Subject: Folding crop spraying drone, 20 L

Hello,

We run spraying crews on orchards, rice and hill farms, and we want our own folding four-rotor spraying drone with a 20 L tank. We plan to build 20,000 a year.

It must lift 20 kg of liquid and weigh no more than 32 kg ready to fly with the tank empty. In gusts each rotor must pull 230 N. It has to use the packs our crews already own: 52.2 V, 15.5 Ah, 6.6 kg, 240 x 112 x 238 mm without their guide keys and the overhang at the back. They are lowered in from above, and their slots for blade contacts face down in that overhang. To spare those packs, hovering with a full tank should draw no more than 6 kW.

One person unfolds it at the field edge without tools. Folded, it must stand on a platform 1.2 m square under a shelf 1.0 m high. We have seen machines take off with an arm not locked, so the flight system must know.

We need at least 12 L/min in total, drop size that the pilot can change in flight, and a reading of the liquid left. It must sense ground and obstacles ahead and behind, show the pilot a view from level to straight down, and work after dark. It lives in rain, dust and pesticide mist, and gets hosed down every evening.

Our plant is a die-casting and plastics moulding shop. We can't mould sound plastic walls thicker than 4.5 mm. The factory cost should stay under 2,500 dollars without the pack.

Please tell us plainly where you can't meet a figure.

Regards,
Head of field equipment

# The design

**What the rotors must lift**

At the brief's limits the machine takes off at 32 + 20 = 52 kg, or 128 N a rotor. The gust case is 230 N a rotor. For landing I take 3 g on two legs.

Power sets the rotor size. With 1,000 mm rotors the ideal hover power at 128 N is 1.04 kW each. At an assumed 62% overall efficiency, four draw 6.7 kW, which is too much. At 1,270 mm the same sum gives 0.82 kW each and 5.3 kW in all. The rotors stand about 1.4 m apart across and 1.31 m along, so in plan the discs pass about 40 mm apart and can't grow much on these arms without overlapping.

**Folding long arms round a short body**

Each rotor stands 656 mm from its joint. Folding the arms down fails, because the front joints are only about 0.5 m above the floor. Removable arms would mean unplugging power leads and hoses in the field. So each arm swings 134° beside the body on a pin.

Two arms then share each side. I tilt the front tubes 6.5° up from the frame's plane and the rear ones 6.5° down. Folded, the tubes pass with about 13 mm between them. On a level frame this would leave the rear motors 160 mm below the front ones, with the atomizers close to the ground. I slope the frame 10° nose down, which puts the rear motors about 70 mm above the front ones.

The price is a fixed order. The front arms fold to 105° and wait, the rear arms fold fully, then the front arms go into their clips. Meanwhile the rear blades must point forward, clear of the front arms.

**A joint that can't look locked when it isn't**

At 230 N the joint sees 230 × 0.656 = 151 N m. A screwed collar would hold this, but can be left half tight. I use an over-centre lever that pulls an M6 swing bolt through spring washers set to 4.2 kN. The bolt then has 4,200 / 20.1 = 209 MPa, against 450 MPa yield for A2-70.

Bolt and hinge pin are 77.5 mm apart, and the middle of the joint face is 36.5 mm from the pin, so the face carries 4.2 × 77.5 / 36.5 = 8.9 kN. Its edge is 30 mm from the middle, so the joint tips at about 267 N m. With its bore and cores left out, the face starts to open at about 8.9 × 14 = 125 N m, before the 151 N m. So the washers must be set to 5.1 kN or more, and the opening tested.

The lever rests 10° past centre, and a sprung catch holds it. A magnet in its foot faces a Hall switch in the tube, so the switch reports only a shut lever.

**Arms and frame**

The arm is a bought carbon tube, 45 mm outside with a 1.75 mm wall. At the sleeve's mouth it has 230 × 568 / 2,475 = 53 MPa. An aluminium tube of that size weighs 0.44 kg against 0.25 kg, or 0.8 kg more for four.

A one-piece cast frame would need a die over half a metre across. The cost aim decides for sawn aluminium extrusions with one small die-cast bracket that serves all four corners, turned over where needed. The joint faces, bores and tongues are milled, and the castings have draft. Two sleeve castings serve four arms. The legs are two bent aluminium hoops in die-cast sockets, still to be worked out for the landing case.

**Motor and blades**

Each propeller sits directly on an outrunner of 59 rpm/V, or 0.162 N m/A. I estimate 7 N m in hover and 12 N m at 230 N, against 8 rated and 18 peak. A gearbox would add mass and wear for torque we already have. The lower 6002 bearing takes the thrust, and the upper one floats on a wave washer. The base and bell are die cast, with turned seats.

The controller sits under the arm in the rotor's wash. Its phase leads are about 120 mm long.

Blades swing on 8 mm shoulder bolts, so they fold by hand. They are glass-filled nylon, 11.5 mm thick at the neck. One shot would break the plant's 4.5 mm limit, so a core is moulded first and a skin over it. Each layer at the neck is about 3.8 mm.

**Liquid and drops**

The 3 mm HDPE tank is blow moulded, which avoids a long welded seam. It rests in three cups on load cells, and these give the liquid left. Two thumb screws keep it there without carrying weight.

Fixed nozzles tie drop size to pressure and flow. A spinning disc under each rear motor sets it by speed: 80 mm at 12,000 rpm gives 50 m/s at the rim.

Each side has its own pump, rated 12 L/min. At 6 L/min the 6.5 mm hose runs at 3 m/s and loses about 0.25 bar over 1.4 m.

The disc motor is the limit. Bringing 0.1 kg/s to rim speed with 0.08 N m allows only 0.08 / (0.1 × 0.04²) = 500 rad/s, about 4,800 rpm. Full speed holds up to about 2.4 L/min a disc. Above that the drops get coarser.

**Pack, sensing and sealed bays**

The pack drops in behind the tank and balances the nose. Guides lead it onto the socket, and a sprung bolt clicks over its ledge.

One radar stands on the nose and one hangs under the tail, with two stereo cameras at the nose and two twin lamps for night work. The pilot camera weighs 38 g. Even 10 mm off its axis it needs 0.004 N m, against 0.02 rated.

Apart from the motor controllers, the boards lie in gasketed PC-ABS bays in nose and tail. Most leads leave through slit rubber grommets, so finished plugs pass first. Inside each arm run two AWG10 supply wires and a screened command cable, with slack at the fold. The rear arms add the atomizer lead and hose.

**Building and servicing it**

Brackets and beams make the frame. Load cells, pack guides and legs follow, then belly and tail with their boards, and the wiring trunks between them. Arms are built complete on the bench, then pinned on and latched. Their leads are plugged in and the bays closed. The tank is tested for leaks with its pumps before it goes in. Propellers and pack come last. The latch's nylon cradle is a replaceable wear part, and controller, motor and atomizer unplug.

**Check against the brief**

- 20 kg of liquid: met in thrust. Four rotors pull 920 N against 549 N at the real take-off weight. The tank's volume is to be tested by filling.
- 32 kg empty: missed. Arms 9.2, rotors 4.8, frame 5.4, legs 1.9, tank set 2.7, atomizers 0.6, electronics and shells 3.5, pack 6.6 and wires 1.3 make an estimated 36 kg. The 4 kg must come first from arms and frame, whose castings and beams have to be thinned and their strength worked out again. They will hardly give it all, since without the bought stators and tubes they weigh 14.6 - 4.0 = 10.6 kg and would have to lose 38%; whether the remainder is acceptable is a question for the buyer.
- 230 N a rotor: the motor has the torque. Four at once draw 4 × 61 = 244 A, which with spray and electronics passes the 250 A assumed for the pack, so software must then cut the spray. Blade strength must be worked out. Joint opening, and blade flutter with wet nylon, are to be tested.
- Existing pack: its 240 × 112 mm fit the 352 × 134 mm between the beams. Keys, overhang, ledge and contacts are drawn by guess and must be measured on a real pack.
- 6 kW in hover: to be tested. At 56 kg I expect 115 A × 52.2 V = 6.0 kW, with no margin. Spraying comes on top. Shedding the 4 kg would save about 0.6 kW.
- Folded size: height met, at about 0.82 m, and width, at under 1.0 m. Length missed as the arms fold: with the rear blades still pointing forward it is about 1.5 m. Swung back over the front tubes they would bring it under 1.1 m, but whether they clear is to be tested. This swing must become the last folding step; if the blades touch, taller spacers under the rear hubs have to lift them.
- One person, no tools: to be tested. A latch takes up to about 200 N to open, more once its washers are set higher, and the folding order must be learnt.
- Unlocked arm known: met by a switch in every arm. The take-off block in software is to be tested.
- 12 L/min: to be tested.
- Drop size in flight: met by disc speed, but fine drops are limited to about 5 L/min in total. Full speed at 12 L/min takes 0.2 N m a disc, so stronger motors are needed, unless the buyer agrees to coarse drops there.
- Liquid left: load cells fitted, accuracy in flight to be tested.
- Sensing ahead and behind: fitted, and the tail's radar also faces the ground. Range, and how far the radar under the tail sees backward, are to be tested.
- Pilot's view: met, from 15° above level to straight down.
- Night work: lamps fitted, light to be tested.
- Rain, mist and hosing: to be tested.
- 4.5 mm walls: met at the blades, the thickest mouldings, by the two shots. The core runs out to 510 mm from the blade's pivot, where the blade is down to 4.4 mm. A core ending at 500 mm would leave up to 4.6 mm in one shot just beyond it.
- 20,000 a year: served by cast, moulded, stamped and extruded pieces.
- 2,500 dollars: not costed. The shared bracket and sleeves, sawn beams and bought tubes serve it.

One more weak spot: some like plugs within reach of each other are told apart by labels only. Swapped motor or command leads could flip the machine at take-off, so their plugs must be keyed to fit only their own sockets.

**Open points**

The model that follows has none of these changes yet.
- Its release waits for the plugs, the weight, the folded length, the latch washers, the disc motors, the pack's sizes and the strength of legs and blades.

design.py (build123d, millimetres) builds the pieces and their assembly, and ends with product, the parts list, where each made piece names the folder of its shop programs. Its other words: bodies: what moves as one, the first standing still; joins: how the copies of a body hold; joints: a tree, each at 0 in the pose drawn; stops: copies that meet at the end of a range; followers: pushed along until they touch; springs: their two ends; order: each copy with the way it comes from, and how far; show: about six seconds of the product at work; limbs: a latch, tab or flap that bends as part of its piece; carries: the load of its use; yearly: how many are made in a year; spec: the ratings, loads, sizes and flows of such a product; drives: what moves each axis; tools: tool points with their payload; balances: it walks, flies, swims or balances; harnesses: wires and cables with their ends, holds and runs, cut to length. Part 1 of 4:

FILE: design.py
"""Folding four-rotor crop sprayer with a 20 L tank."""
import functools
from itertools import combinations
from math import atan2, cos, degrees, pi, radians, sin, sqrt, tan

from build123d import *


# ---- Centre frame. It slopes nose down; in its coordinates x is across, y aft and z square to it.
FRAME_HEIGHT, FRAME_SLOPE = 538, 10
HINGE_X, HINGE_Y, HINGE_Z = 203, 226, 8  # middle of a joint face; the front ones lie above the frame's plane, the rear ones below
ARM_HEADING, ARM_RISE, ARM_LENGTH, ARM_FOLD = 41, 6.5, 634, 134
ARM_TWIST = {-1: 12, 1: -4.5}  # of the front and rear motors about their tubes, from the fold pin's direction
BEAM_W, BEAM_WEB, BEAM_FLANGE = 20, 2, 4
SIDE_X, SIDE_END, SIDE_H = 186, 178, 85
END_Y, END_HALF, CROSS_H, MIDDLE_Y, MIDDLE_PORT = 272, 130, 69, 118, 25
TONGUE, TONGUE_PLAY, TONGUE_SCREWS, TONGUE_ROW = 40, 0.4, (13, 33), 24
TONGUE_WALL, RIVET_NUTS = 6.8, {4: (6, 10), 6: (9, 14)}
TONGUE_PINS, FRAME_PIN = (23,), (5, 10)  # two spring pins square each tongue in its beam and carry 135 N m without the screws' friction
CLIP_Y, CLIP_PITCH, CLIP_FOOT_Z, CLAMP_X, CLAMP_Y = 90, 29, 14, 112, 60

# ---- Fold joint: x along the arm, y toward the pin, z along the pin.
JOINT_H, JOINT_HALF_W, BLOCK_L, SOCKET_L, SOCKET_D, TUBE_CROSSING, TUBE_STOP = 60, 26, 52, 66, 51.5, 26, -16
PIN_AT, PIN_D, KNUCKLE_R, KNUCKLE_H, FORK_H = (10, 36.5), 10, 9.5, 36, 52
BUSH_D, BUSH_L, BUSH_FLANGE = 12, 16, 1
FORK_GAP = KNUCKLE_H + 2 * BUSH_FLANGE + 0.2
CABLE_BORE, KEY_X = 36, 12
EYE_AT, BARREL_AT, BARREL_D = (-12, -41), (40, -41), 14
EYE_D, EYE_BOLT_L, NUT_SEAT, KEEPER_GAP = 6, 80, 5, 0.3  # eye bolt DIN 444 at the joint's mid height
STACK_FREE, STACK_H, STACK_SOLID = 14, 13.6, 12  # spring washers set to 4.2 kN, which keeps the faces shut at peak thrust
CAM_R, CAM_THROW, PAST_CENTRE, CAM_HALF, CAM_SLOT, CAM_STUD, CRADLE_T = 12, 8, 10, 21, 7.6, 11.5, 3
LEVER_OPEN, LEVER_CLEAR, LEVER_END, BOLT_SWING = 50, 25, 52, 34  # the cam leaves its cradle at LEVER_OPEN
CAM_AT = (BARREL_AT[0] - CAM_THROW * cos(radians(PAST_CENTRE)), BARREL_AT[1] - CAM_THROW * sin(radians(PAST_CENTRE)))
CAM_SEAT, LUG_END, CRADLE_SCREW = CAM_AT[0] - CAM_R - CRADLE_T, -48, -31.5
SWITCH_X, SWITCH_D, SWITCH_L, MAGNET = 49, 6, 10, (6, 3)  # along the tube: a Hall switch in its wall sees a magnet in the lever's foot
CATCH_AT, CATCH_W, CATCH_PIN, CATCH_OPEN, HORN_Y, HORN_END = (67, -39.5), 10, (3, 36), 14, -27, 69  # along the tube
CATCH_SPRING_AT, CATCH_SPRING = (80, -27.5), {"wire": 0.7, "outer": 6, "active_coils": 6, "free_length": 17, "fitted_length": 11.5}
PORTS = [(-11, 26), (-34, -52)]  # M6, for leg sockets and antenna masts

# ---- Arm tip: x outward along the tube, z the rotor's axis.
TUBE_D, TUBE_WALL, TUBE_END, BOND = 45, 1.75, 42, 0.15
MOTOR_FOOT, MOTOR_BOLTS, PEG_X, LEAD_X, LEAD_HOLE, STALK_HOLE = 30, (40, 59), 30, -33, 18, 22
STATOR_D, STATOR_H, STATOR_Z, STATOR_BORE, SLOTS, POLES = 100, 28, 46.5, 40, 36, 42
SHAFT_D, SHAFT_HEAD, BEARING_D, BEARING_W, BEARING_Z = 15, 19, 32, 9, (34, 66)  # bearings 6002-2RS C3
CAN_D, BELL_Z, LID_Z, LID_D, LID_T, LID_SCREW_R, VANES = 109, 80, 87, 132, 1, 47, 20
HUB_BOLTS, PIVOT_R, HUB_W, HUB_T, SPACER_H, ROOT_T, ROTOR_D = (28, 14), 40, 32, 4, 14, 12, 1270
PIVOT_D, ROOT_BUSH, ROOT_R = 8, 12, 15.5  # a bronze bush in each root turns on a shoulder bolt
BLADE_Z = LID_Z + LID_T + 1.5 * SPACER_H + HUB_T
BLADE = [(5, 14, -14, 11.5, 0), (30, 17, -19, 11.4, 6), (60, 22, -28, 11, 15), (100, 29, -44, 10.6, 19), (150, 31, -50, 10, 18), (220, 29, -46, 9, 15),
         (300, 26, -41, 7.8, 12), (400, 22, -36, 6.2, 10), (510, 17.5, -30.5, 4.4, 8.4), (555, 15, -28, 3.5, 8), (ROTOR_D / 2 - PIVOT_R, 12, -26, 2.6, 7.5)]
# The thick part of a blade is moulded in two shots, a core and its skin, so that no wall is over 4.5
CORE_CHORDS = [(0.08, 0.92), (0.07, 0.92), (0.055, 0.86), (0.045, 0.76), (0.045, 0.7), (0.05, 0.67), (0.06, 0.62), (0.08, 0.53), (0.16, 0.36)]  # its edges at each station
CORE_SHARE, CORE_R, CORE_PIP, CORE_GATE = 1 / 3, 13, 2.4, (2, 2.4)
NECK_END, CONING = 150, 0.5  # the oval neck runs out into the aerofoil and has 27 MPa at peak thrust; the built-in rise is what a standing blade droops
GUARD_LOW, GUARD_SHOULDER, GUARD_TOP, GUARD_SCREW, SADDLE_HALF = -38, 12, 41, (-33, 9), 36
ESC_X, ESC_L, ESC_W, ESC_SEAT, ESC_FLOOR, FIN_H, FIN_PITCH = -125, 124, 66, -28, -54, 8, 5
ESC_SCREWS, ESC_GASKET, GASKET_GAP, PAD_T, PAD_GAP = (112, 56), 1, 0.8, 1.5, 1.1  # gasket and heat pad, free and squeezed
ESC_BOARD, ESC_BOARD_SCREWS, ESC_BOARD_Z, ESC_PORTS, PORT_D = (100, 56), (92, 48), -47.5, (-38, 40), 25
BULLET_HOLE, BULLET_PITCH, BULLET_H = 4.2, 8, 12  # sockets for the motor's 5.5 mm bullet plugs
STALK_TOP, STALK_SCREW_Z, SPIGOT_END, STALK_END, ATOMIZER_END, DISC_Z, DISC_D = -42, -56, -68, -212, -290, -301, 80
ATOMIZER_D, ATOMIZER_EAR, FEED_Z, FEED_R, ELBOW_R, HOSE_D = 54, 31, -236, 20, 41, 10

# ---- Landing gear.
LEG_D, LEG_WALL, LEG_BEND, LEG_AT, LEG_SOCKET_L, LEG_BOLT = 25.4, 2, 76, (-15, -21), 68, 45
SKID = [(237, -262), (240, 470)]  # corners of the right hoop at the floor

# ---- Shells, in the frame's coordinates. A skin is stretched over balls at these centres and their mirror images.
WALL, NOSE_R, RIM_Z, SEAM_Y, WELL_TOP = 2.5, 8, 44, -378, 72
FLOOR_Z = HINGE_Z - CROSS_H / 2
LAMP = Plane((108, -413, 76), x_dir=(5, 2, 0), z_dir=(0.36, -0.9, 0.25))
BROW = [(80, -372, 93), (142, -372, 81.5), (144, -372, 44), *(tuple(LAMP.from_local_coords(p)) for p in [(-40, 16), (34, 5), (35, -18), (-40, -18)])]
NOSE = [*BROW, (147, -277, 93), (150, -277, 44), (147, -100, 93), (150, -100, 44)]
WINGS = [(143, -272, 89), (143, -128, 90), (180, -258, 52), (182, -180, 56), (143, -335, 30), (183, -262, 30), (185, -175, 30), (176, -85, 30)]
CHIN = [*BROW, (133, -372, -18), (116, -372, -33), (128, -405, -16), (110, -413, -30), (70, -424, -29)]
NOSE_WELLS, COVER_BOLT = [(-122, -338), (122, -338), (-108, -244), (108, -244)], (157, 72)
EYE_X, EYE_Y, EYE_Z, EYE_SCREW = 65, -364, 108, (35, -352)
RADAR_Y, RADAR_Z, RADAR_D, RADAR_BAND, RADAR_H, RADAR_SCREW_R = -290, 596, 110, 29, 155, 34  # upright, from the floor
CAMERA_AT, VISION_SCREW, AERIAL_AT = (0, -412, -70), (28, -364), (102, -364)
GIMBAL_WAY, GIMBAL_LEAD, PLUG_HOLE, FACE_SEAL = (-62, -364), 3.5, 14, (17, 1.5)  # an O-ring seals each outside unit round its plug's hole
# Two sealed bays in the belly hold the boards. One lid shuts both on a foam gasket, and bridges the front beam for their leads
BAY_HALVES, BAY_WALL, BAY_RIM, BAY_LID_TOP, FOAM_T, FOAM_GAP = (112.5, 98), 2, HINGE_Z + CROSS_H / 2, 56, 3, 2
BAY_POSTS, BAY_TUNNEL, FLOOR_SLOT, LID_SLOT, PLINTH_H = [(117, -370.2), (117, -292.2), (102.5, -214), (102.5, -146)], (40, 68), (83, -164), (0, -232), 4
# Slit grommets: length and width of the slot, and each way's size and place along it
GROMMETS = {"Floor grommet": ((52, 18), {"arm": (11.5, -17), "trunk": (11, -2.5), "coax": (2.5, 7.5), "spray": (6, 16)}),
            "Lid grommet": ((36, 10), {"left lamp": (3.5, -11.4), "camera": (3.9, -3.8), "radar": (3.9, 3.8), "right lamp": (3.5, 11.4)}),
            "Tail grommet": ((33, 18), {"trunk": (11, -7.5), "arm": (12, 7.5)})}
TAIL_END, TAIL_HALF, TAIL_RIM, TAIL_FLOOR = 396, 128, -30, -88
TAIL_SLOT = (111, -63)
TAIL_TOP = CROSS_H / 2 - HINGE_Z + WALL
TAIL_WELLS, TAIL_SCREWS, SHELF_SCREW = [(-112, 372), (112, 372), (0, 300)], (-70, 0, 70), 30
MAST_H, MAST_FOOT, ANTENNA_D = 56, 4.2, 42
# Boards: middle, size and screw pattern
BOARD_T, BOARD_LIFT, DAMPER_D, DAMPER_H = 1.6, 6, 4.5, 7.6
BOARDS = {"Distribution board": ((0, -226), (170, 60), (160, 50)), "Spray board": ((0, -164), (140, 56), (130, 46)),
          "Avionics board": ((-49, -323), (94, 64), (84, 54)), "Radio board": ((49, -323), (94, 64), (84, 54)), "Power board": ((0, 344), (196, 76), (140, 66))}
POWER_Z, SOCKET_Y, SOCKET_BLADES, BLADE_SLOT = 14, 328, (-24, -16, 0, 16, 24), (2.4, 14.4)
SKY_AT = (28, 24)  # the radio board's antenna sockets
VOLTS, ROTOR_AMPS, PHASE_AMPS = 52.2, 28, 49  # an arm's feed hovering with a full tank; a phase at the rated 8 N m
THROTTLES, VIDEO = [f"THROTTLE_{k}" for k in range(1, 5)], ["TX_P", "TX_N", "RX_P", "RX_N"]
PEAK_THRUST = 230  # of one rotor, at 2100 rpm

# ---- Tank, pumps and battery, in the frame's coordinates.
TANK_R, TANK_WALL, TANK_PARTING, TANK_SEAT, SUMP_Z, SUMP_Y, TANK_DRAFT = 14, 3, -20, 58, -195, -55, 1.2
NECK_AT, NECK_LEAN, NECK_D, NECK_H, CAP_D, CAP_LEAD = (112, TANK_PARTING, 191), 6, 100, 36, 122, 16
CELL_X, CELL_Y, CELL_SCREWS = 181, 2 * TANK_PARTING + MIDDLE_Y, (36, 51)
TANK_GAP, BUTTON_D, CUP_D, CUP_FLOOR, CUP_H = 4.5, 10, 18, 2.5, 8  # the tank hangs clear of the beams, in three cups on the load cells
KEEPER_AT, KEEPER_L, KEEPER_SLACK, GROOVE_X = (TANK_PARTING, 0), 30, 2, 161  # two thumb screws stand free in grooves of the tank and keep it in its cups
TRAY_T, PUMP_Z, PUMP_X, PUMP_FEET, LINE_X, METER_Y = 3, -40, 28, (84, 30), 41, 92
BATTERY_HALF, BATTERY_T, BATTERY_LOW, BATTERY_TOP, GUIDE_W, GUIDE_SCREW = 120, 112, -118, 110, 100, 25
BATTERY_Y = (MIDDLE_Y + END_Y) / 2
LATCH_SCREWS, SHOULDER_D, SHOULDER_L, LATCH_NOSE, LATCH_TRAVEL, LATCH_SEAT = (TAIL_SCREWS[2], 86), 5, 12, 48, 7, 92
BATTERY_SPRING = {"wire": 0.6, "outer": 6, "active_coils": 12, "free_length": 33, "fitted_length": 22}

CUT, KEEP = Mode.SUBTRACT, Mode.INTERSECT
X, Y, Z = Vector(1, 0, 0), Vector(0, 1, 0), Vector(0, 0, 1)
BOTH = (-1, 1)

# ---- Places. A corner is (side, end): -1 is left or front.
CORNERS = {"left front": (-1, -1), "right front": (1, -1), "left rear": (-1, 1), "right rear": (1, 1)}
FRAME = Pos(0, 0, FRAME_HEIGHT) * Rot(FRAME_SLOPE, 0, 0)
RADAR = FRAME.inverse() * Pos(0, RADAR_Y, RADAR_Z)
NECK = Pos(NECK_AT) * Rot(0, NECK_LEAN, 0)


def crown(y):
    """How far the tank's undersides rise from its parting line."""
    return abs(y - TANK_PARTING) * tan(radians(TANK_DRAFT))


SUMP = Pos(0, SUMP_Y, SUMP_Z + crown(SUMP_Y)) * Rot(-TANK_DRAFT, 0, 0)


def spot(place, *at):
    return (place * Pos(*at)).position


def way(place, direction):
    return spot(place, Vector(direction)) - place.position


def joint_place(side, end):
    along = Vector(side * cos(radians(ARM_HEADING)), end * sin(radians(ARM_HEADING)))
    return FRAME * Plane((side * HINGE_X, end * HINGE_Y, -end * HINGE_Z), x_dir=along, z_dir=Z * (-side * end)).location


def tube_place(side):
    """The tube's axis in its sleeve."""
    return Pos(TUBE_CROSSING, 0, 0) * Rot(0, -side * ARM_RISE, 0)


def beside(side):
    """For sketches along the tube, with heights in y."""
    return tube_place(side) * Rot(-90, 0, 0)


def tip_place(side, end):
    return joint_place(side, end) * tube_place(side) * Pos(ARM_LENGTH, 0, 0) * Rot(-ARM_TWIST[end] if side != end else 180 + ARM_TWIST[end], 0, 0)


def leg_top(side, end):
    return spot(joint_place(side, end), *LEG_AT, side * end * JOINT_H / 2)


def skid_corner(side, end):
    x, y = SKID[end > 0]
    return Vector(side * x, y, LEG_D / 2)


def leg_place(side, end):
    """z runs up the leg, x as nearly across as it can."""
    up = (leg_top(side, end) - skid_corner(side, end)).normalized()
    return Plane(leg_top(side, end), x_dir=X - up * up.X, z_dir=up).location


# ---- Sketches and features. The features act on the part that is being built; "on" is the axis that they run along, or a place.
def outline(corners, z=0, inset=0):
    """A sketch through corners (x, y) or (x, y, radius), drawn in by inset. A negative radius is a chamfer."""
    points = [Vector(c[0], c[1], z) for c in corners]
    hand = 1 if sum(a.cross(b).Z for a, b in zip(points, points[1:] + points[:1])) > 0 else -1
    turns = []
    for k, corner in enumerate(corners):
        a, b = (points[k] - points[k - 1]).normalized(), (points[(k + 1) % len(points)] - points[k]).normalized()
        angle = atan2(a.cross(b).Z, a.dot(b))
        point = points[k] + Z.cross(a + b) * (hand * inset / (1 + a.dot(b)))
        radius = max(abs(corner[2]) - inset * (1 if angle * hand > 0 else -1), 0.3) if len(corner) > 2 and corner[2] else 0
        reach = radius * tan(abs(angle) / 2)
        turns.append((point - a * reach, a if corner[-1] > 0 else None, point + b * reach))
    edges = []
    for (start, heading, stop), following in zip(turns, turns[1:] + turns[:1]):
        if (stop - start).length > 1e-6:
            edges.append(Edge.make_line(start, stop) if heading is None else Edge.make_tangent_arc(start, heading, stop))
        if (following[0] - stop).length > 1e-6:
            edges.append(Edge.make_line(stop, following[0]))
    return Face(Wire(edges))


def span(x0, x1, y0, y1, radius=0):
    return [(x0, y0, radius), (x1, y0, radius), (x1, y1, radius), (x0, y1, radius)]


def rect(length, width, radius=0, at=(0, 0)):
    return span(at[0] - length / 2, at[0] + length / 2, at[1] - width / 2, at[1] + width / 2, radius)


def mirrored(corners):
    """A right half with its mirror image."""
    return [*corners, *((-c[0], *c[1:]) for c in reversed(corners) if c[0])]


def grid(pitches, at=(0, 0)):
    return [(at[0] + i * pitches[0] / 2, at[1] + j * pitches[1] / 2) for i in BOTH for j in BOTH]


def pair(x, y):
    return [(-x, y), (x, y)]


def polar(radius, angle):
    return radius * cos(radians(angle)), radius * sin(radians(angle))


def ring(radius, count, start=0):
    return [polar(radius, start + 360 * k / count) for k in range(count)]


def hexagon(across):
    return ring(across / sqrt(3), 6)


def workplane(on):
    """The sketch plane, and the sense of heights on it: along "x" a sketch is in (y, z), along "y" in (x, z)."""
    return {"x": (Plane.YZ, 1), "y": (Plane.XZ, -1), "z": (Plane.XY, 1)}[on] if isinstance(on, str) else (Plane(on), 1)


def block(corners, z0, z1, draft=0, on="z", inset=0, mode=Mode.ADD, times=1):
    """Extrudes an outline from z0 to z1, narrowing by the draft; times repeats it round the z axis."""
    plane, sense = workplane(on)
    sketch = plane * outline(corners, sense * z0, inset)
    if draft:
        solid = loft([sketch, plane * outline(corners, sense * z1, inset + abs(z1 - z0) * tan(radians(draft)))], ruled=True, mode=Mode.PRIVATE)
    else:
        solid = extrude(sketch, sense * (z1 - z0), dir=plane.z_dir, mode=Mode.PRIVATE)
    add([solid.rotate(Axis.Z, 360 * k / times) for k in range(times)], mode=mode)


def pocket(corners, z0, z1, draft=0, on="z", inset=0, times=1):
    block(corners, z0, z1, draft, on, inset, CUT, times)


def boss(d, z0, z1, at=((0, 0),), draft=0, on="z", mode=Mode.ADD):
    """Round bosses, d across at z0."""
    plane, sense = workplane(on)
    height, solids = abs(z1 - z0), []
    for x, y in at:
        foot = Plane(plane.from_local_coords((x, y, sense * z0)), x_dir=plane.x_dir, z_dir=plane.z_dir * (sense * (z1 - z0)))
        solids.append(Solid.make_cone(d / 2, d / 2 - height * tan(radians(draft)), height, foot) if draft else Solid.make_cylinder(d / 2, height, foot))
    add(solids, mode=mode)


def hole(d, z0, z1, at=((0, 0),), draft=0, on="z"):
    boss(d, z0, z1, at, draft, on, CUT)


def turned(corners, on="z", mode=Mode.ADD):
    """Revolves a half section of (radius, height) corners."""
    plane = workplane(on)[0]
    revolve(plane * (Plane.XZ * outline(corners)), Axis(plane.origin, plane.z_dir), mode=mode)


@functools.cache
def facets(centres):
    points, found = [Vector(side * x, y, z) for x, y, z in centres for side in BOTH], {}
    for a, b, c in combinations(points, 3):
        if (normal := (b - a).cross(c - a)).length > 1e-6:
            heights = [normal.dot(p - a) / normal.length for p in points]
            if max(heights) < 1e-6 or min(heights) > -1e-6:
                found[tuple(k for k, h in enumerate(heights) if abs(h) < 1e-6)] = normal
    faces = []
    for members, normal in found.items():
        middle = sum((points[k] for k in members), Vector()) / len(members)
        first = points[members[0]] - middle
        faces.append(Face(Wire.make_polygon(sorted((points[k] for k in members), key=lambda p: first.get_signed_angle(p - middle, normal)))))
    return Solid(Shell(faces)).fix()


def skin(centres, radius, mode=Mode.ADD):
    """A faceted body with rounded edges."""
    add(offset(facets(tuple(centres)), radius, kind=Kind.ARC, mode=Mode.PRIVATE), mode=mode)


PITCH = {2.5: 0.45, 3: 0.5, 4: 0.7, 5: 0.8, 6: 1, 8: 1.25}


def plain(at, along, d, depth):
    return {"at": tuple(at), "along": tuple(along), "d": d, "depth": depth}


def reamed(at, along, d, depth):
    return {**plain(at, along, d - 0.2, depth), "ream": d}


def tapped(at, along, size, depth, pitch=None):
    step = pitch or PITCH[size]
    return {**plain(at, along, round(size - step, 2), depth + 2 * step + 0.3 * size), "tap": size, "tap_depth": depth, **({"pitch": pitch} if pitch else {})}


def drill(holes):
    """Drilled holes with their points; threads are drawn at their major diameter."""
    for kind in ("d", "ream", "tap"):
        tools = []
        for h in (h for h in holes if kind in h):
            r, full = h[kind] / 2, h["tap_depth" if kind == "tap" else "depth"]
            section = Plane(h["at"], z_dir=h["along"]) * (Plane.XZ * outline([(0, -1), (r, -1), (r, full), (0, full + 0.6 * r * (kind == "d"))]))
            tools.append(revolve(section, Axis(h["at"], h["along"]), mode=Mode.PRIVATE))
        if tools:
            add(tools, mode=CUT)


# ---- Centre frame
def beam_section(height, ports=False):
    """Outline and void of an extruded box beam."""
    x, z = BEAM_W / 2 - BEAM_WEB, height / 2 - BEAM_FLANGE
    upper = [(x, z, 1), (4.5, z, 1), (4.5, MIDDLE_PORT - 5, 3), (-4.5, MIDDLE_PORT - 5, 3), (-4.5, z, 1), (-x, z, 1)]
    return rect(BEAM_W, height, 2), [*upper, *((-a, -b, r) for a, b, r in upper)] if ports else rect(2 * x, 2 * z, 0.5)


def side_screws(end, rows=TONGUE_SCREWS):
    return [(end * (SIDE_END - s), -end * HINGE_Z + k * TONGUE_ROW) for s in rows for k in BOTH]


def middle_screws(end):
    return [(end * MIDDLE_Y, -end * HINGE_Z + k * MIDDLE_PORT) for k in BOTH]


def side_beam_holes(side):
    face, inward = side * BEAM_W / 2, X * -side
    holes = [tapped((side * (CELL_X - SIDE_X), CELL_Y + s, SIDE_H / 2), -Z, 4, 7) for s in CELL_SCREWS]
    holes += [plain((face, *KEEPER_AT), inward, d, depth) for d, depth in ((RIVET_NUTS[6][0], 6), (6.2, 24))]
    for end in BOTH:
        holes += [plain((face, y, z), inward, 6.4, 6) for y, z in side_screws(end)]
        holes += [plain((face, y, z), inward, FRAME_PIN[0], 6) for y, z in side_screws(end, TONGUE_PINS)]
        holes += [plain((face, y, z), inward, d, depth) for y, z in middle_screws(end) for d, depth in ((9.5, 7), (5.5, 24))]
        holes += [plain((face, end * CLIP_Y + k * CLIP_PITCH / 2, end * CLIP_FOOT_Z), inward, RIVET_NUTS[4][0], 6) for k in BOTH]
        holes.append(tapped((0, end * (CLAMP_Y - 13), -SIDE_H / 2), Z, 4, 7))
    return holes


def side_beam(side):
    outer, void = beam_section(SIDE_H)
    with BuildPart() as beam:
        block(outer, -SIDE_END, SIDE_END, on="y")
        pocket(void, -SIDE_END, SIDE_END, on="y")
        drill(side_beam_holes(side))
    return beam.part


def make_left_side_beam():
    return side_beam(-1)


def make_right_side_beam():
    return side_beam(1)


END_SCREWS, END_PINS = ([(side * (END_HALF - s), k * TONGUE_ROW) for side in BOTH for s in rows for k in BOTH] for rows in (TONGUE_SCREWS, TONGUE_PINS))
END_BEAM_HOLES = [*(plain((x, -BEAM_W / 2, z), Y, 6.4, 6) for x, z in END_SCREWS), *(plain((x, -BEAM_W / 2, z), Y, FRAME_PIN[0], 6) for x, z in END_PINS),
                  *(tapped((x, 0, -CROSS_H / 2), Z, 4, 7) for x in (*TAIL_SCREWS, LATCH_SCREWS[1])),
                  *(plain((k * GUIDE_SCREW, BEAM_W / 2, 0), -Y, RIVET_NUTS[4][0], 6) for k in BOTH), *(tapped((k * x, 0, CROSS_H / 2), -Z, 4, 7) for k in BOTH for x in (CLAMP_X, SHELF_SCREW))]
MIDDLE_HALF = SIDE_X - BEAM_W / 2
MIDDLE_BEAM_HOLES = [*(tapped((side * MIDDLE_HALF, 0, k * MIDDLE_PORT), X * -side, 5, 13) for side in BOTH for k in BOTH),
                     *(plain((k * GUIDE_SCREW, -BEAM_W / 2, 0), Y, RIVET_NUTS[4][0], 6) for k in BOTH), *(tapped((-x, 0, CROSS_H / 2), -Z, 4, 8) for x in CELL_SCREWS),
                     *(tapped((x, 0, -CROSS_H / 2), Z, 4, 8) for x in TAIL_SCREWS[::2])]


def make_end_beam():
    outer, void = beam_section(CROSS_H)
    with BuildPart() as beam:
        block(outer, -END_HALF, END_HALF, on="x")
        pocket(void, -END_HALF, END_HALF, on="x")
        drill(END_BEAM_HOLES)
    return beam.part


def make_middle_beam():
    outer, void = beam_section(CROSS_H, ports=True)
    with BuildPart() as beam:
        block(outer, -MIDDLE_HALF, MIDDLE_HALF, on="x")
        pocket(void, -MIDDLE_HALF, MIDDLE_HALF, on="x")
        drill(MIDDLE_BEAM_HOLES)
    return beam.part


def at_joint(across, along, radius=0):
    """A corner given by its distances from the frame's middle, in the joint's coordinates."""
    c, s = polar(1, ARM_HEADING)
    return (across - HINGE_X) * c + (along - HINGE_Y) * s, (across - HINGE_X) * s - (along - HINGE_Y) * c, radius


TONGUE_X, TONGUE_Y, TONGUE_W = SIDE_X + BEAM_W / 2 - BEAM_WEB, END_Y + BEAM_W / 2 - BEAM_WEB, BEAM_W - 2 * BEAM_WEB - TONGUE_PLAY
STOCK, PAD_START, KNUCKLE_SIDE = 0.7, 8.5, PIN_AT[1] - KNUCKLE_R
KNUCKLE = span(-4, PIN_AT[0] + KNUCKLE_R, KNUCKLE_SIDE, PIN_AT[1] + KNUCKLE_R, KNUCKLE_R - 0.3)
BRACKET = [(STOCK, -30, -1), (STOCK, KNUCKLE_SIDE), *KNUCKLE[1:3], (-20, KNUCKLE[2][1], 10), *(at_joint(*corner) for corner in [
    (TONGUE_X - 0.4, SIDE_END), (TONGUE_X - 0.4, SIDE_END - PAD_START + 1), (TONGUE_X + STOCK, SIDE_END - PAD_START - 1), (TONGUE_X + STOCK, SIDE_END - TONGUE, -1.5),
    (TONGUE_X - TONGUE_W, SIDE_END - TONGUE, -1.5), (TONGUE_X - TONGUE_W, SIDE_END), (172, SIDE_END, 3), (END_HALF, 237, 20), (END_HALF, TONGUE_Y - TONGUE_W),
    (END_HALF - TONGUE, TONGUE_Y - TONGUE_W, -1.5), (END_HALF - TONGUE, TONGUE_Y + STOCK, -1.5), (END_HALF - PAD_START - 1, TONGUE_Y + STOCK), (END_HALF - PAD_START + 1, TONGUE_Y - 0.4),
    (END_HALF, TONGUE_Y - 0.4), (END_HALF, TONGUE_Y + 2), (140, TONGUE_Y + 2, 13)]), (-25, -49, 5), (-4, -49, 7), (-4, -30, -1)]
BRACKET_VOIDS = [[(-3, 31.5, 1.5), (-3, 42, 1.5), (-18.5, 42, 6), (-40, 23.5, 2), (-16.5, 23.5, 1.5), (-16.5, 31.5, 5)], span(-19.5, -8, -34, -24.5, 3.5),
                 [at_joint(*c) for c in span(TONGUE_X - TONGUE_W + 2.5, TONGUE_X - TONGUE_WALL, SIDE_END - TONGUE + 3, SIDE_END - 1, -1.5)],
                 [at_joint(*c, 1.5) for c in [(END_HALF - TONGUE + 3, TONGUE_Y - TONGUE_W + 2.5), (END_HALF - 3, TONGUE_Y - TONGUE_W + 2.5),
                                              (END_HALF + 6, TONGUE_Y - TONGUE_WALL), (END_HALF - TONGUE + 3, TONGUE_Y - TONGUE_WALL)]]]
DECK_T, NECK_DECK_T, FACE_WALL, PORT_BOSS, DECK_HOLE, DECK_HOLE_AT = 3.5, 6, 5, (12, 14), 11, (-29, -8)
WELL_SIDES, WELL_MOUTH, LUG_BACK = (19.5, -77), -110, -23
EYE_SLOT, EYE_SLOT_X, EYE_SLOT_MOUTH, EYE_SLOT_END = 8, -20, -58, -31


def tongue_mouths(rows):
    """Where holes enter both tongues, and their directions."""
    lines = [line for s in rows for line in (((TONGUE_X, SIDE_END - s), (0, SIDE_END - s)), ((END_HALF - s, TONGUE_Y), (END_HALF - s, 0)))]
    return [(Vector(at_joint(*a, k * TONGUE_ROW)), (Vector(at_joint(*b)) - Vector(at_joint(*a))).normalized()) for a, b in lines for k in BOTH]


BRACKET_HOLES = [*(tapped(*mouth, 6, 8.5) for mouth in tongue_mouths(TONGUE_SCREWS)), *(plain(*mouth, FRAME_PIN[0], 9) for mouth in tongue_mouths(TONGUE_PINS)),
                 *(tapped((*port, k * JOINT_H / 2), Z * -k, 6, PORT_BOSS[1] - 1) for port in PORTS for k in BOTH),
                 reamed((*PIN_AT, KNUCKLE_H / 2), -Z, BUSH_D, KNUCKLE_H + 6), *(plain((*EYE_AT, k * JOINT_H / 2), Z * -k, EYE_D, JOINT_H / 2) for k in BOTH)]


def bracket_well():
    """The cable well lies between two decks, which tie the joint face and the latch lug to both tongues. It opens toward the frame's middle"""
    (near, far), (x, y), (width, height), top = WELL_SIDES, PORTS[1], PORT_BOSS, JOINT_H / 2
    half = [(near, top - DECK_T, 4), (y + 14, top - DECK_T, 10), (y + 8, top - NECK_DECK_T, 3), (far, top - NECK_DECK_T, 6)]
    with BuildPart(mode=Mode.PRIVATE) as well:
        block([*half, *((a, -b, r) for a, b, r in reversed(half))], -FACE_WALL, WELL_MOUTH, -1, on="x")
        pocket([(0, -near), (LUG_BACK, -near - 1, 5), (LUG_BACK, -46, 4), (LUG_BACK - 4.5, -51, 6), (-15.5, far - 3), (0, far - 3)], -JOINT_H, JOINT_H)
        for k in BOTH:
            pocket(span(y - width / 2, y + width / 2, k * (top - height), k * JOINT_H, 3), -FACE_WALL, x - width / 2, 1, on="x")
        fillet(well.edges().filter_by_position(Axis.X, WELL_MOUTH + 1, 0), 1.5)
    return well.part


def make_hinge_bracket(cast=False):
    """One casting serves all four corners: two tongues for the beams, the knuckle, the latch lug and a cable well."""
    top = JOINT_H / 2
    with BuildPart() as bracket:
        for k in BOTH:
            block(BRACKET, 0, k * top, 0.6)
            for void in BRACKET_VOIDS:
                pocket(void, 0, k * top, -0.7)
            for d, places in ((BUSH_D - 1.2, [PIN_AT]), (EYE_D - 1.2, [EYE_AT]), (3.9, PORTS)):
                hole(d, 0, k * top, places, -0.7)
            pocket(span(STOCK, 30, 20, 50), k * (KNUCKLE_H / 2 + STOCK), k * (top + 1), -2)
            hole(DECK_HOLE, k * (top - 2 * DECK_T), k * top, [DECK_HOLE_AT], -3)
        add(bracket_well(), mode=CUT)
        if not cast:
            pocket(span(0, 5, -35, KNUCKLE_SIDE - 0.4), -top, top)
            for pad in (span(TONGUE_X, TONGUE_X + 3, SIDE_END - TONGUE - 1, SIDE_END - 4), span(END_HALF - TONGUE - 1, END_HALF - 4, TONGUE_Y, TONGUE_Y + 3)):
                pocket([at_joint(*corner) for corner in pad], -top, top)
            for k in BOTH:
                pocket(span(0, 30, 20, 50), k * KNUCKLE_H / 2, k * JOINT_H)
            pocket(span(EYE_SLOT_MOUTH, EYE_SLOT_END, -EYE_SLOT / 2, EYE_SLOT / 2, EYE_SLOT / 2), 1, EYE_SLOT_X, on="x")
            hole(CABLE_BORE, 1, -FACE_WALL - 1, on="x")
            drill(BRACKET_HOLES)
    return bracket.part


def key_hole(side):
    return tapped(spot(tube_place(side), KEY_X, JOINT_HALF_W + 3, 0), -Y, 5, 9)


CRADLE_HOLE = tapped((CAM_SEAT, CRADLE_SCREW, 0), -X, 3, 8.5)


def sleeve_core(bore, mode):
    turned([(0, SOCKET_L + 1), (TUBE_D / 2 - 0.25, SOCKET_L + 1), (TUBE_D / 2 - 1.2, TUBE_STOP + 0.5), (TUBE_BORE / 2 + 0.2, TUBE_STOP + 0.5), (TUBE_BORE / 2 - 0.2, -34), (0, -34)], on=bore, mode=mode)


def sleeve_corners(side, mode):
    """Three cores from the joint face lighten the corners round the bore."""
    for core in (mirrored([(23, -28), (23, -13.5), (8.5, -25.2)]), *([(k * 11, 24), (k * 23, 24), (k * 23, 12.5)] for k in BOTH)):
        block([(y, -side * z, -0.8) for y, z in core], -7 if len(core) == 3 else -4, -70, -1.5, on=tube_place(side) * Plane.YZ.location, mode=mode)


def sleeve(side, cast=False):
    """Root of an arm. The left front and left rear arms share one hand, turned over."""
    x, y = PIN_AT
    top = JOINT_H / 2
    with BuildPart() as part:
        for k in BOTH:
            block([(a, -side * b, 2) for a, b in ((-1.2, -top), (20, -top), (26, 2.2 - top), (BLOCK_L, 0.8 - top), (BLOCK_L, top - 4), (14, top), (-1.2, top))], 0, k * JOINT_HALF_W, 1, on="y")
            for j in BOTH:
                pocket(span(23, BLOCK_L - 4, j * 2, j * (top - (5 if j == side else 6.5)), 2), k * JOINT_HALF_W, k * 13, 3, on="y")
        turned([(0, TUBE_STOP - 4), (SOCKET_D / 2, TUBE_STOP - 4), (SOCKET_D / 2, SOCKET_L - 0.7, -0.8), (0, SOCKET_L)], on=tube_place(side) * Rot(0, 90, 0))
        boss(12, 20, JOINT_HALF_W + 3, [(KEY_X, 0)], 2, on=beside(side))
        for j in BOTH:
            with BuildPart():
                block([(0.2, 20), (x + 11, 20), (x + KNUCKLE_R, y + KNUCKLE_R, 9), (0.6, y + KNUCKLE_R, 9)], j * 16, j * top)
                block(span(-5, 30, j * (FORK_GAP / 2 - STOCK), j * (FORK_H / 2 + STOCK)), 20, 50, 0.6, on="y", mode=KEEP)
        block(span(1, CAM_SEAT + 1, -CAM_HALF, CAM_HALF, 1.5), -20, LUG_END, 1, on="y")
        pocket(span(0, CAM_SEAT + 2, -3.5, 3.5), EYE_AT[1] + 4.5, LUG_END, -2, on="y")
        for j in BOTH:
            pocket(span(5.5, CAM_SEAT - 5, j * 8, j * (CAM_HALF - 4.5), 2), LUG_END, -JOINT_HALF_W - 1, 2, on="y")
        pocket(span(5, 10.5, -2.8, 2.8, 1.5), EYE_AT[1], 1 - JOINT_HALF_W, 2, on="y")
        boss(6.4, -12, CAM_AT[1] + CAM_R + 0.2, [(CAM_AT[0], j * CAM_STUD) for j in BOTH], 2.5, on="y")  # two studs keep the cam from rolling inward
        with BuildPart():  # the horn that the safety catch hooks under
            block([(57.5, -24), (SOCKET_L - 1, -24), (SOCKET_L - 1, HORN_Y), (HORN_END, HORN_Y), (HORN_END - 0.1, HORN_Y - 0.8), (SOCKET_L, -33.5), (59, -33.5)], -5, 5, on=tube_place(side))
            block(span(50, 80, -4, 4), -24, -35, 2, on=beside(side), mode=KEEP)
        bore = tube_place(side) * Rot(0, 90, 0)
        sleeve_core(bore, CUT)
        sleeve_corners(side, CUT)
        if not cast:
            hole(TUBE_D + BOND, SOCKET_L + 1, TUBE_STOP, on=bore)
            pocket(span(-5, 0, -30, 50), -top - 1, top + 1)
            pocket(span(CAM_SEAT, CAM_SEAT + 10, -JOINT_HALF_W - 0.2, -60), -top, top)
            pocket(span(-5, 25, JOINT_HALF_W + 0.2, 50), -FORK_GAP / 2, FORK_GAP / 2)
            for j in BOTH:
                pocket(span(-5, 25, JOINT_HALF_W + 0.2, 50), j * FORK_H / 2, j * top * 2)
            drill([key_hole(side), CRADLE_HOLE, reamed((x, y, FORK_H / 2), -Z, PIN_D, FORK_H + 6)])
    return part.part


def make_left_sleeve():
    return sleeve(-1)


def make_right_sleeve():
    return sleeve(1)


PIN_HEAD, PIN_SHANK, PIN_THREAD = (16, 3), FORK_H + 0.1, 9.5


def make_hinge_pin():
    r = PIN_D / 2 - 0.015
    with BuildPart() as pin:
        turned([(0, PIN_HEAD[1]), (PIN_HEAD[0] / 2 - 1, PIN_HEAD[1]), (PIN_HEAD[0] / 2, PIN_HEAD[1] - 1), (PIN_HEAD[0] / 2, 0), (r, 0), (r, 0.5 - PIN_SHANK), (r - 0.5, -PIN_SHANK),
                (2.68, -PIN_SHANK), (2.68, -PIN_SHANK - 1.2), (3, -PIN_SHANK - 1.2), (3, -PIN_SHANK - PIN_THREAD), (0, -PIN_SHANK - PIN_THREAD)])
    return pin.part


def make_hinge_bush():
    with BuildPart() as bush:
        boss(18, 0, BUSH_FLANGE)
        boss(BUSH_D + 0.04, 0, -BUSH_L)
        hole(PIN_D + 0.03, BUSH_FLANGE, -BUSH_L)
    return bush.part


LEVER_L, LEVER_WEB, CAM_STOCK, LEVER_GATE = 104, -48.7, 0.6, (49, CAM_HALF - 0.3)
LEVER_PARTING = Pos(*CAM_AT) * Rot(0, 0, 4) * Pos(-CAM_AT[0], 0)


def lever_plan(side, head, handle):
    """An outline in (x, z) from half widths: the head's square to the pin, the handle's along the tube."""
    halves = [[*((x, k * z, 0) for x, z in head), *((*tuple(spot(tube_place(side), x, 0, k * z))[::2], r) for x, z, r in handle)] for k in BOTH]
    return [*halves[0], *reversed(halves[1])]


def lever_body(side, inset=0, stock=0):
    plan = lever_plan(side, [(10, CAM_HALF), (52, CAM_HALF)], [(46, 21.5, 40), (90, 19, 30), (LEVER_L + 6, 7, 0)])
    with BuildPart(mode=Mode.PRIVATE) as body:
        block([(CAM_AT[0], -51.5), (70, -51.5, 80), (131, -37.8), (131.2, -35.5), (131, -33), (80, -31, 80), (CAM_AT[0], -30.8)], -40, 40, inset=inset)
        block(rect(2 * CAM_R + stock, 2 * CAM_R, CAM_R, (CAM_AT[0] - stock / 2, CAM_AT[1])), -40, 40, inset=inset)
        with BuildPart(mode=KEEP):
            for k in BOTH:
                block(plan, 0, k * 16, 3, on=LEVER_PARTING * Plane.XZ.location, inset=inset)
    return body.part


def lever_cores(k, mode):
    boss(BARREL_D - 1.2, k * 3, k * 40, [BARREL_AT], -1, mode=mode)
    boss(3.8, k * CAM_SLOT, k * 40, [tuple(Vector(CAM_AT) + polar(6.3, angle))[:2] for angle in (108, 184, 260)], -1.2, mode=mode)


def lever_holes(side):
    tube = tube_place(side)
    return [plain(spot(tube, *CATCH_AT, CAM_HALF - 0.5), way(tube, -Z), CATCH_PIN[0], 2 * CAM_HALF - 0.8), plain(spot(tube, SWITCH_X, -SOCKET_D / 2, 0), -Y, MAGNET[0] + 0.1, MAGNET[1] + 0.3)]


def lever_blank(side, stock):
    """An eccentric head on a channel handle. Its foot lands on the sleeve past dead centre."""
    with BuildPart() as part:
        add(lever_body(side, stock=stock))
        with BuildPart(mode=CUT):
            block(lever_plan(side, [(10, CAM_SLOT + 0.9), (49.2, CAM_SLOT + 0.9), (49.2, CAM_HALF - 3)], [(46, 18.5, 30), (88, 16.5, 6), (100.5, 8.5, 3)]), -28, -56, 2, on="y")
            block([(10, -56), (BARREL_AT[0] + 0.3, -56), (BARREL_AT[0] + 0.6, LEVER_WEB), (44, LEVER_WEB), (52, LEVER_WEB + 0.5), (72, LEVER_WEB + 0.2, 60), (132, -35), (132, -28), (10, -28)], -40, 40, mode=KEEP)
        pocket(span(92, LEVER_L + 6, -CATCH_W / 2 - 1.1, CATCH_W / 2 + 1.1), -29, -44, 2, on=beside(side))
        for k in BOTH:
            block(rect(9, 2.2, at=(CATCH_AT[0], k * (CATCH_W / 2 + 1.7))), CATCH_AT[1] + 4.5, -45, -2, on=beside(side))
        for x, top, foot in ((58.2, -43.5, -47), (90, -37.85, -40)):  # the catch's stops
            block(rect(3.4, 6, at=(x, 0)), top, foot, -3, on=beside(side))
        boss(10, -SOCKET_D / 2, LEVER_WEB, [(SWITCH_X, 0)], -1.5, on=beside(side))
        hole(5.6, -SOCKET_D / 2, -47, [(SWITCH_X, 0)], 1.5, on=beside(side))
        seat = CATCH_SPRING_AT[1] - CATCH_SPRING["fitted_length"]
        for d, y in ((7.5, seat), (4, seat + 2.5)):
            boss(d, y, -42.3, [(CATCH_SPRING_AT[0], 0)], -3, on=beside(side))
    return part.part


def lever(side, cast=False):
    with BuildPart() as part:
        add(lever_blank(side, CAM_STOCK * cast))
        for k in BOTH:
            lever_cores(k, CUT)
        if not cast:
            pocket(rect(16, 40, at=(LEVER_GATE[0], BARREL_AT[1])), -side * LEVER_GATE[1], -side * 30)  # the flat where the gate is milled off
            drill([reamed((*BARREL_AT, CAM_HALF), -Z, BARREL_D, 2 * CAM_HALF + 2), *lever_holes(side)])
    return part.part


def make_left_lever():
    return lever(-1)


def make_right_lever():
    return lever(1)


CATCH_TIP = [(107, -32), (123, -35.5, 1.3), (123.7, -32.4, 1.3), (107, -27.3)]
CATCH_BACK, CATCH_BRIDGE, CATCH_WEB = -23.2, (72, 92, 22), 3  # a wide bridge over the spring and a deep neck carry the pull that opens the lever


def make_safety_catch():
    """The lever's tip. It snaps under the horn as the lever shuts; lifted, it lets go, and then takes the lever along."""
    barb, seat = HORN_Y + 0.3, CATCH_SPRING_AT[1]
    pawl = [(57, -43.5), (60, -43.5), (62, -42.8), (70.8, -42.8, 3), (75, seat, 1.5), (85, seat, 4), (89, -32, 2), *CATCH_TIP[::3], (95, CATCH_BACK, 10),
            (68.2, CATCH_BACK, 0.8), (HORN_END - 2.2, barb), (HORN_END + 0.6, barb), (HORN_END + 0.6, -35.6, 1), (63.5, -36, 2), (57, -40.5, 1)]
    with BuildPart() as catch:
        for k in BOTH:
            block(pawl, 0, k * CATCH_W / 2, 0.6)
            block([(CATCH_TIP[0][0] - 0.5, -32), *CATCH_TIP[1:3], (CATCH_TIP[0][0] - 0.5, CATCH_TIP[3][1])], 0, k * 9, 0.6)
            block(span(*CATCH_BRIDGE[:2], seat, CATCH_BACK, 1), 0, k * CATCH_BRIDGE[2] / 2, 0.6)
            pocket([(88, -27.7, 0.6), (89.8, -29.7, 0.8), (103, -29.7, 0.6), (103, -28.2, 0.6), (93.5, -25.4, 0.8), (92, -27.7, 0.8)], k * CATCH_WEB / 2, k * CATCH_W / 2, -1)
        boss(4, seat + 1, seat - 2.5, [(CATCH_SPRING_AT[0], 0)], 5, on="y")
        hole(CATCH_PIN[0] + 0.25, -CATCH_W, CATCH_W, [CATCH_AT])
    return catch.part


def make_catch_spring():
    return coil(CATCH_SPRING)

def make_cam_cradle():
    """The cam's bearing and wear part. Its outer lip keeps the shut cam from sliding off."""
    lip = CAM_SEAT + CRADLE_T + 0.9
    with BuildPart() as cradle:
        block(span(LUG_END, -JOINT_HALF_W - 0.2, -CAM_HALF, CAM_HALF, 1), CAM_SEAT, CAM_SEAT + CRADLE_T - 0.2, 1, on="x")
        for k in BOTH:
            block(span(LUG_END, -34, k * (CAM_SLOT - 1), k * CAM_HALF, 1), CAM_SEAT, CAM_SEAT + CRADLE_T + 1.2, 1, on="x")
        hole(2 * CAM_R + 0.04, -CAM_HALF, CAM_HALF, [CAM_AT])
        pocket([(lip, CAM_AT[1]), (lip, LUG_END + 0.8), (lip - 1, LUG_END - 0.2), (30, LUG_END - 0.2), (30, CAM_AT[1])], -CAM_HALF, CAM_HALF)
        pocket(span(LUG_END - 5, EYE_AT[1] + 4.5, -3.7, 3.7, 2), CAM_SEAT, CAM_SEAT + 6, -1, on="x")
        hole(3.4, CAM_SEAT, CAM_SEAT + 6, [(CRADLE_SCREW, 0)], on="x")
    return cradle.part


BARREL_L, BARREL_PLAY, BARREL_FLAT, BARREL_EYE = 2 * CAM_HALF - 1, 0.06, 14.6, 6.2


def make_latch_barrel():
    with BuildPart() as barrel:
        boss(BARREL_D - BARREL_PLAY, -BARREL_L / 2, BARREL_L / 2)
        chamfer(barrel.edges().filter_by(GeomType.CIRCLE), 0.5)
        pocket(span(NUT_SEAT, BARREL_D, -BARREL_D, BARREL_D), -BARREL_FLAT / 2, BARREL_FLAT / 2, times=2)
        hole(BARREL_EYE, -BARREL_D, BARREL_D, on="x")
    return barrel.part


def make_swing_bolt():
    with BuildPart() as bolt:
        boss(14, -3.5, 3.5)
        boss(EYE_D, 4, EYE_BOLT_L, on="x")
        hole(EYE_D + 0.15, -4, 4)
    return bolt.part


def make_spring_stack():
    """Four nested pairs of conical washers, rim to rim and bore to bore."""
    pitch, cone = STACK_H / 2, (STACK_H - STACK_SOLID) / 4
    inner = [corner for z in (1.5 * pitch, pitch / 2) for corner in ((3.2, z + cone), (6.5, z), (3.2, z - cone))]
    with BuildPart() as stack:
        turned([(3.2, 0), (4, 0), (7, cone), (7, pitch - cone), (4, pitch), (7, pitch + cone), (7, STACK_H - cone), (4, STACK_H), (3.2, STACK_H), *inner])
    return stack.part


def folded_tube():
    """Where the folded right front tube crosses its clip, from the clip's foot."""
    folded = FRAME.inverse() * joint_place(1, -1) * Pos(*PIN_AT) * Rot(0, 0, ARM_FOLD) * Pos(*PIN_AT).inverse() * tube_place(1)
    along = way(folded, X)
    return folded.position + along * ((CLIP_Y - folded.position.Y) / along.Y) - Vector(SIDE_X + BEAM_W / 2, CLIP_Y, CLIP_FOOT_Z)


CLIP_W, CLIP_FOOT, CLIP_FOOT_H, CLIP_AT = 20, 3, 22, (round(folded_tube().X, 1), round(folded_tube().Z, 1))
CLIP_JAWS, JAW_BEND = {"upper": (1, (-25, 4)), "lower": (-1, (-22, -12))}, 7  # each one's sense and its root from the tube's axis; they let go at about 40 N
CLIP_HOLES = [plain((CLIP_FOOT + 0.5, 0, k * CLIP_PITCH / 2), -X, 4.5, 8) for k in BOTH]


def make_arm_clip(moulded=False):
    (x, y), r = CLIP_AT, TUBE_D / 2 + 1.2
    jaw = [(r + 3.4, 48, 1.2), (r + 3.2, 72, 6), (r + 6.9, 100, r), (r + 6.9, 153, r)]
    inner = [(r + 2.9, 153, r), (r + 2.9, 100, r - 2), (r - 0.3, 72, 4), (r + 0.5, 50, 1)]
    half = [(*polar(reach, angle), radius) for reach, angle, radius in [*inner, *jaw]]
    jaws = [(x + a, y + b, radius) for a, b, radius in [*half, *((a, -b, radius) for a, b, radius in reversed(half))]]
    with BuildPart() as clip:
        for k in BOTH:
            block(jaws, 0, k * CLIP_W / 2, 1)
            block(span(0, CLIP_FOOT, -CLIP_FOOT_H / 2, CLIP_FOOT_H / 2, -0.5), 0, k * (CLIP_PITCH / 2 + 5.5), 0.7)
            block([(1.5, 3.6), (x - r - 2, y - 1), (x - r - 2, y + 2.6), (1.5, 7.2)], 0, k * CLIP_W / 2, 1)
            block([(1.5, -8), (x - r + 0.5, y - 10), (x - r - 1, y - 7.4), (1.5, -4.4)], 0, k * CLIP_W / 2, 1)
        if not moulded:
            drill(CLIP_HOLES)
    return clip.part


# ---- Landing gear
def hoop_path(side):
    return [spot(leg_place(side, -1), 0, 0, -9), skid_corner(side, -1), skid_corner(side, 1), spot(leg_place(side, 1), 0, 0, -9)]


def hoop_holes(side):
    return [plain(spot(leg_place(side, end), 0, LEG_D / 2, -LEG_BOLT), way(leg_place(side, end), -Y), 5.5, LEG_D + 4) for end in BOTH]


def hoop(side):
    points = hoop_path(side)
    edges, start = [], points[0]
    for before, corner, after in zip(points, points[1:], points[2:]):
        a, b = (corner - before).normalized(), (after - corner).normalized()
        reach = LEG_BEND * tan(radians(a.get_angle(b)) / 2)
        edges += [Edge.make_line(start, corner - a * reach), Edge.make_tangent_arc(corner - a * reach, a, start := corner + b * reach)]
    with BuildPart() as tube:
        with BuildSketch(Plane(points[0], z_dir=points[1] - points[0])):
            Circle(LEG_D / 2)
            Circle(LEG_D / 2 - LEG_WALL, mode=CUT)
        sweep(path=Wire([*edges, Edge.make_line(start, points[-1])]))
        drill(hoop_holes(side))
    return tube.part


def make_left_hoop():
    return hoop(-1)


def make_right_hoop():
    return hoop(1)


SOCKET_FLANGE, SOCKET_PAD, SOCKET_BORE = 6, 18.5, 25.5


def socket_seat(side, end):
    """The bracket's underside as seen from the leg, z upward, and the two ports in it."""
    joint = leg_place(side, end).inverse() * joint_place(side, end)
    ports = [spot(joint, *port, side * end * JOINT_H / 2) for port in PORTS]
    return Plane((0, 0, 0), x_dir=ports[0] - ports[1], z_dir=way(joint, Z * (-side * end))), ports


def socket_holes(side, end):
    seat, ports = socket_seat(side, end)
    return [*(plain(port, -seat.z_dir, 6.6, SOCKET_FLANGE + 2.5) for port in ports), plain((0, SOCKET_PAD + 0.5, -LEG_BOLT), -Y, 5.5, 2 * SOCKET_PAD + 5),
            plain((0, 0, -LEG_SOCKET_L), Z, SOCKET_BORE, LEG_SOCKET_L - 9)]


def leg_socket(side, end, cast=False):
    seat, ports = socket_seat(side, end)
    a, b = (Vector(p.X, p.Y) for p in ports)
    along = (a - b).normalized()
    across = Z.cross(along)
    plan = [(a + along * 8 - across * 8, 7), (a + along * 8 + across * 8, 7), (across * 24, 20), (b - along * 8 + across * 8, 7), (b - along * 8 - across * 8, 7), (across * -24, 20)]
    with BuildPart() as socket:
        block([(p.X, p.Y, radius) for p, radius in plan], 20, -25, 1)
        block(rect(200, 200), 0, -SOCKET_FLANGE, on=seat.location, mode=KEEP)
        boss(35, 10, -LEG_SOCKET_L, draft=0.6)
        block(rect(11, 2 * SOCKET_PAD, -0.8), -LEG_BOLT, -LEG_SOCKET_L, 0.6)
        block(rect(11, 2 * SOCKET_PAD, -0.8), -LEG_BOLT, 10, -0.6)
        for port in ports:
            reach, toward = Vector(port.X, port.Y).length - 7.5, Plane((0, 0, 0), x_dir=(port.X, port.Y, 0), z_dir=Z).location
            with BuildPart():
                block(span(14, reach + 2, -2.4, 2.4), 20, -45, 0.6, on=toward)
                block([(14, -36), (reach, port.Z - SOCKET_FLANGE + 1), (reach, 30), (14, 30)], -5, 5, on=toward * Plane.XZ.location, mode=KEEP)
        pocket(rect(200, 200), 0, 40, on=seat.location)
        hole(SOCKET_BORE - 1.5, -9, -LEG_SOCKET_L - 1, draft=-0.55)
        hole(LEG_D - 2 * LEG_WALL, -9, 12, draft=1)
        if not cast:
            drill(socket_holes(side, end))
    return socket.part


def make_left_front_socket():
    return leg_socket(-1, -1)


def make_right_front_socket():
    return leg_socket(1, -1)


def make_left_rear_socket():
    return leg_socket(-1, 1)


def make_right_rear_socket():
    return leg_socket(1, 1)


# ---- Arm, motor mount and guard
def arm_tube(end):
    with BuildPart() as tube:
        boss(TUBE_D, TUBE_STOP - ARM_LENGTH, TUBE_END, on="x")
        hole(TUBE_D - 2 * TUBE_WALL, TUBE_STOP - ARM_LENGTH, TUBE_END, on="x")
        hole(PORT_D, 0, -30, [(ESC_X + x, 0) for x in ESC_PORTS])
        hole(LEAD_HOLE, 0, 30, [(LEAD_X, 0)])
        hole(6.2, 0, 30, [(PEG_X, 0)])
        if end > 0:
            hole(STALK_HOLE, 0, -30)
        for k in BOTH:
            flank = Pos(-ARM_LENGTH, 0, 0) * Rot(k * (90 - ARM_TWIST[end]), 0, 0)
            hole(5.2, 0, 30, [(KEY_X, 0)], on=flank)
            hole(SWITCH_D + 0.1, 0, -30, [(SWITCH_X, 0)], on=flank)
    return tube.part


def make_front_tube():
    return arm_tube(-1)


def make_rear_tube():
    return arm_tube(1)


# Bung, end plug and split grommets close the tube, and with it the controller's ports
BUNG_X, BUNG_T, TUBE_BORE, SLIT, LINER_L = 30, 8, TUBE_D - 2 * TUBE_WALL, 1, 9
BUNG_WAYS = {-1: [(11, (0, 6))], 1: [(12, (-7.5, 0)), (HOSE_D, (8, 0))]}
LEAD_WAYS, STALK_WAYS = [(12, (0, 0))], [(HOSE_D, (2.8, 0)), (4, (-5.6, 0))]


def bung(end):
    """Slit to each way: it is laid round harness and hose once they lie in the open tube, and closes as it is pushed in."""
    with BuildPart() as part:
        turned([(0, 0), (TUBE_BORE / 2 + 0.6, 0), (TUBE_BORE / 2 + 0.3, BUNG_T, -1.5), (0, BUNG_T)])
        for d, (x, y) in BUNG_WAYS[end]:
            hole(d, 0, BUNG_T, [(x, y)], -1)
            pocket(span(x - SLIT / 2, x + SLIT / 2, y, TUBE_D), 0, BUNG_T, -1)
    return part.part


def make_front_bung():
    return bung(-1)


def make_rear_bung():
    return bung(1)


def tube_grommet(across, ways):
    """A split insert, flush with the tube's outside; z is outward from the tube's axis."""
    with BuildPart() as grommet:
        boss(1.1 * across, 13, TUBE_D / 2)
        boss(TUBE_D, -across, across, on="x", mode=KEEP)
        for d, at in ways:
            hole(d, 0, TUBE_D, [at])
    return grommet.part


def make_port_liner():
    """Keeps the leads off the cut edges of carrier and tube."""
    with BuildPart() as liner:
        boss(PORT_D - 0.1, 0, LINER_L)
        hole(PORT_D - 1.1, 0, LINER_L)
    return liner.part


def make_tube_plug():
    with BuildPart() as cap:
        turned([(0, 0), (TUBE_BORE / 2 - 1.5, 0), (TUBE_BORE / 2 - 1.5, -7), (TUBE_BORE / 2 + 0.04, -7, -0.8), (TUBE_BORE / 2 + 0.04, 0), (TUBE_D / 2, 0), (TUBE_D / 2, 2), (0, 2)])
    return cap.part


CLAMP_GAP, CAP_SEAT = 0.5, -11
SADDLE_HOLES = [*(tapped((GUARD_SCREW[0], k * SADDLE_HALF, GUARD_SCREW[1]), Y * -k, 4, 9) for k in BOTH), *(plain((x, y, MOTOR_FOOT), -Z, 5.5, MOTOR_FOOT + 3) for x, y in grid(MOTOR_BOLTS))]


def half_clamp(length, up):
    """Half of a tube clamp with its flanges, before the bore."""
    boss(TUBE_D + 5, -length, length, on="x")
    block(rect(length, 80), up * CLAMP_GAP, up * 30, 2, mode=KEEP)
    block(rect(length + 1, 2 * SADDLE_HALF + 0.2, 4), up * CLAMP_GAP, up * 3.5, 1.5)


def make_motor_saddle(cast=False):
    with BuildPart() as saddle:
        half_clamp(2 * TUBE_END, 1)
        boss(12.5, 3, MOTOR_FOOT, grid(MOTOR_BOLTS), 1.5)
        for k in BOTH:
            block(rect(3.4, MOTOR_BOLTS[1], at=(k * MOTOR_BOLTS[0] / 2, 0)), 3, MOTOR_FOOT, 1.5)
            block(rect(MOTOR_BOLTS[0], 3.4, at=(0, k * MOTOR_BOLTS[1] / 2)), 3, MOTOR_FOOT, 1.5)
        block(rect(8, 2 * SADDLE_HALF + 0.16, -0.8, (GUARD_SCREW[0], 0)), CLAMP_GAP, GUARD_SCREW[1] + 5, 0.6)
        hole(TUBE_D, -50, 50, on="x")
        boss(6, TUBE_D / 2 + 1, TUBE_D / 2 - 2.5, [(PEG_X, 0)], 3)  # keys the motor's twist
        pocket(span(-60, LEAD_X + 9, -9, 9, 8), 15, 30, -3)
        hole(4.2, MOTOR_FOOT / 2, MOTOR_FOOT + 1, grid(MOTOR_BOLTS), -2)
        hole(4.2, MOTOR_FOOT / 2, 0, grid(MOTOR_BOLTS), -2)
        if not cast:
            drill(SADDLE_HOLES)
    return saddle.part


CLAMP_HOLES = [plain((x, y, CAP_SEAT), Z, 5.5, 14) for x, y in grid(MOTOR_BOLTS)]
SPIGOT_HOLES = [tapped((k * 13, 0, STALK_SCREW_Z), X * -k, 4, 6) for k in BOTH]
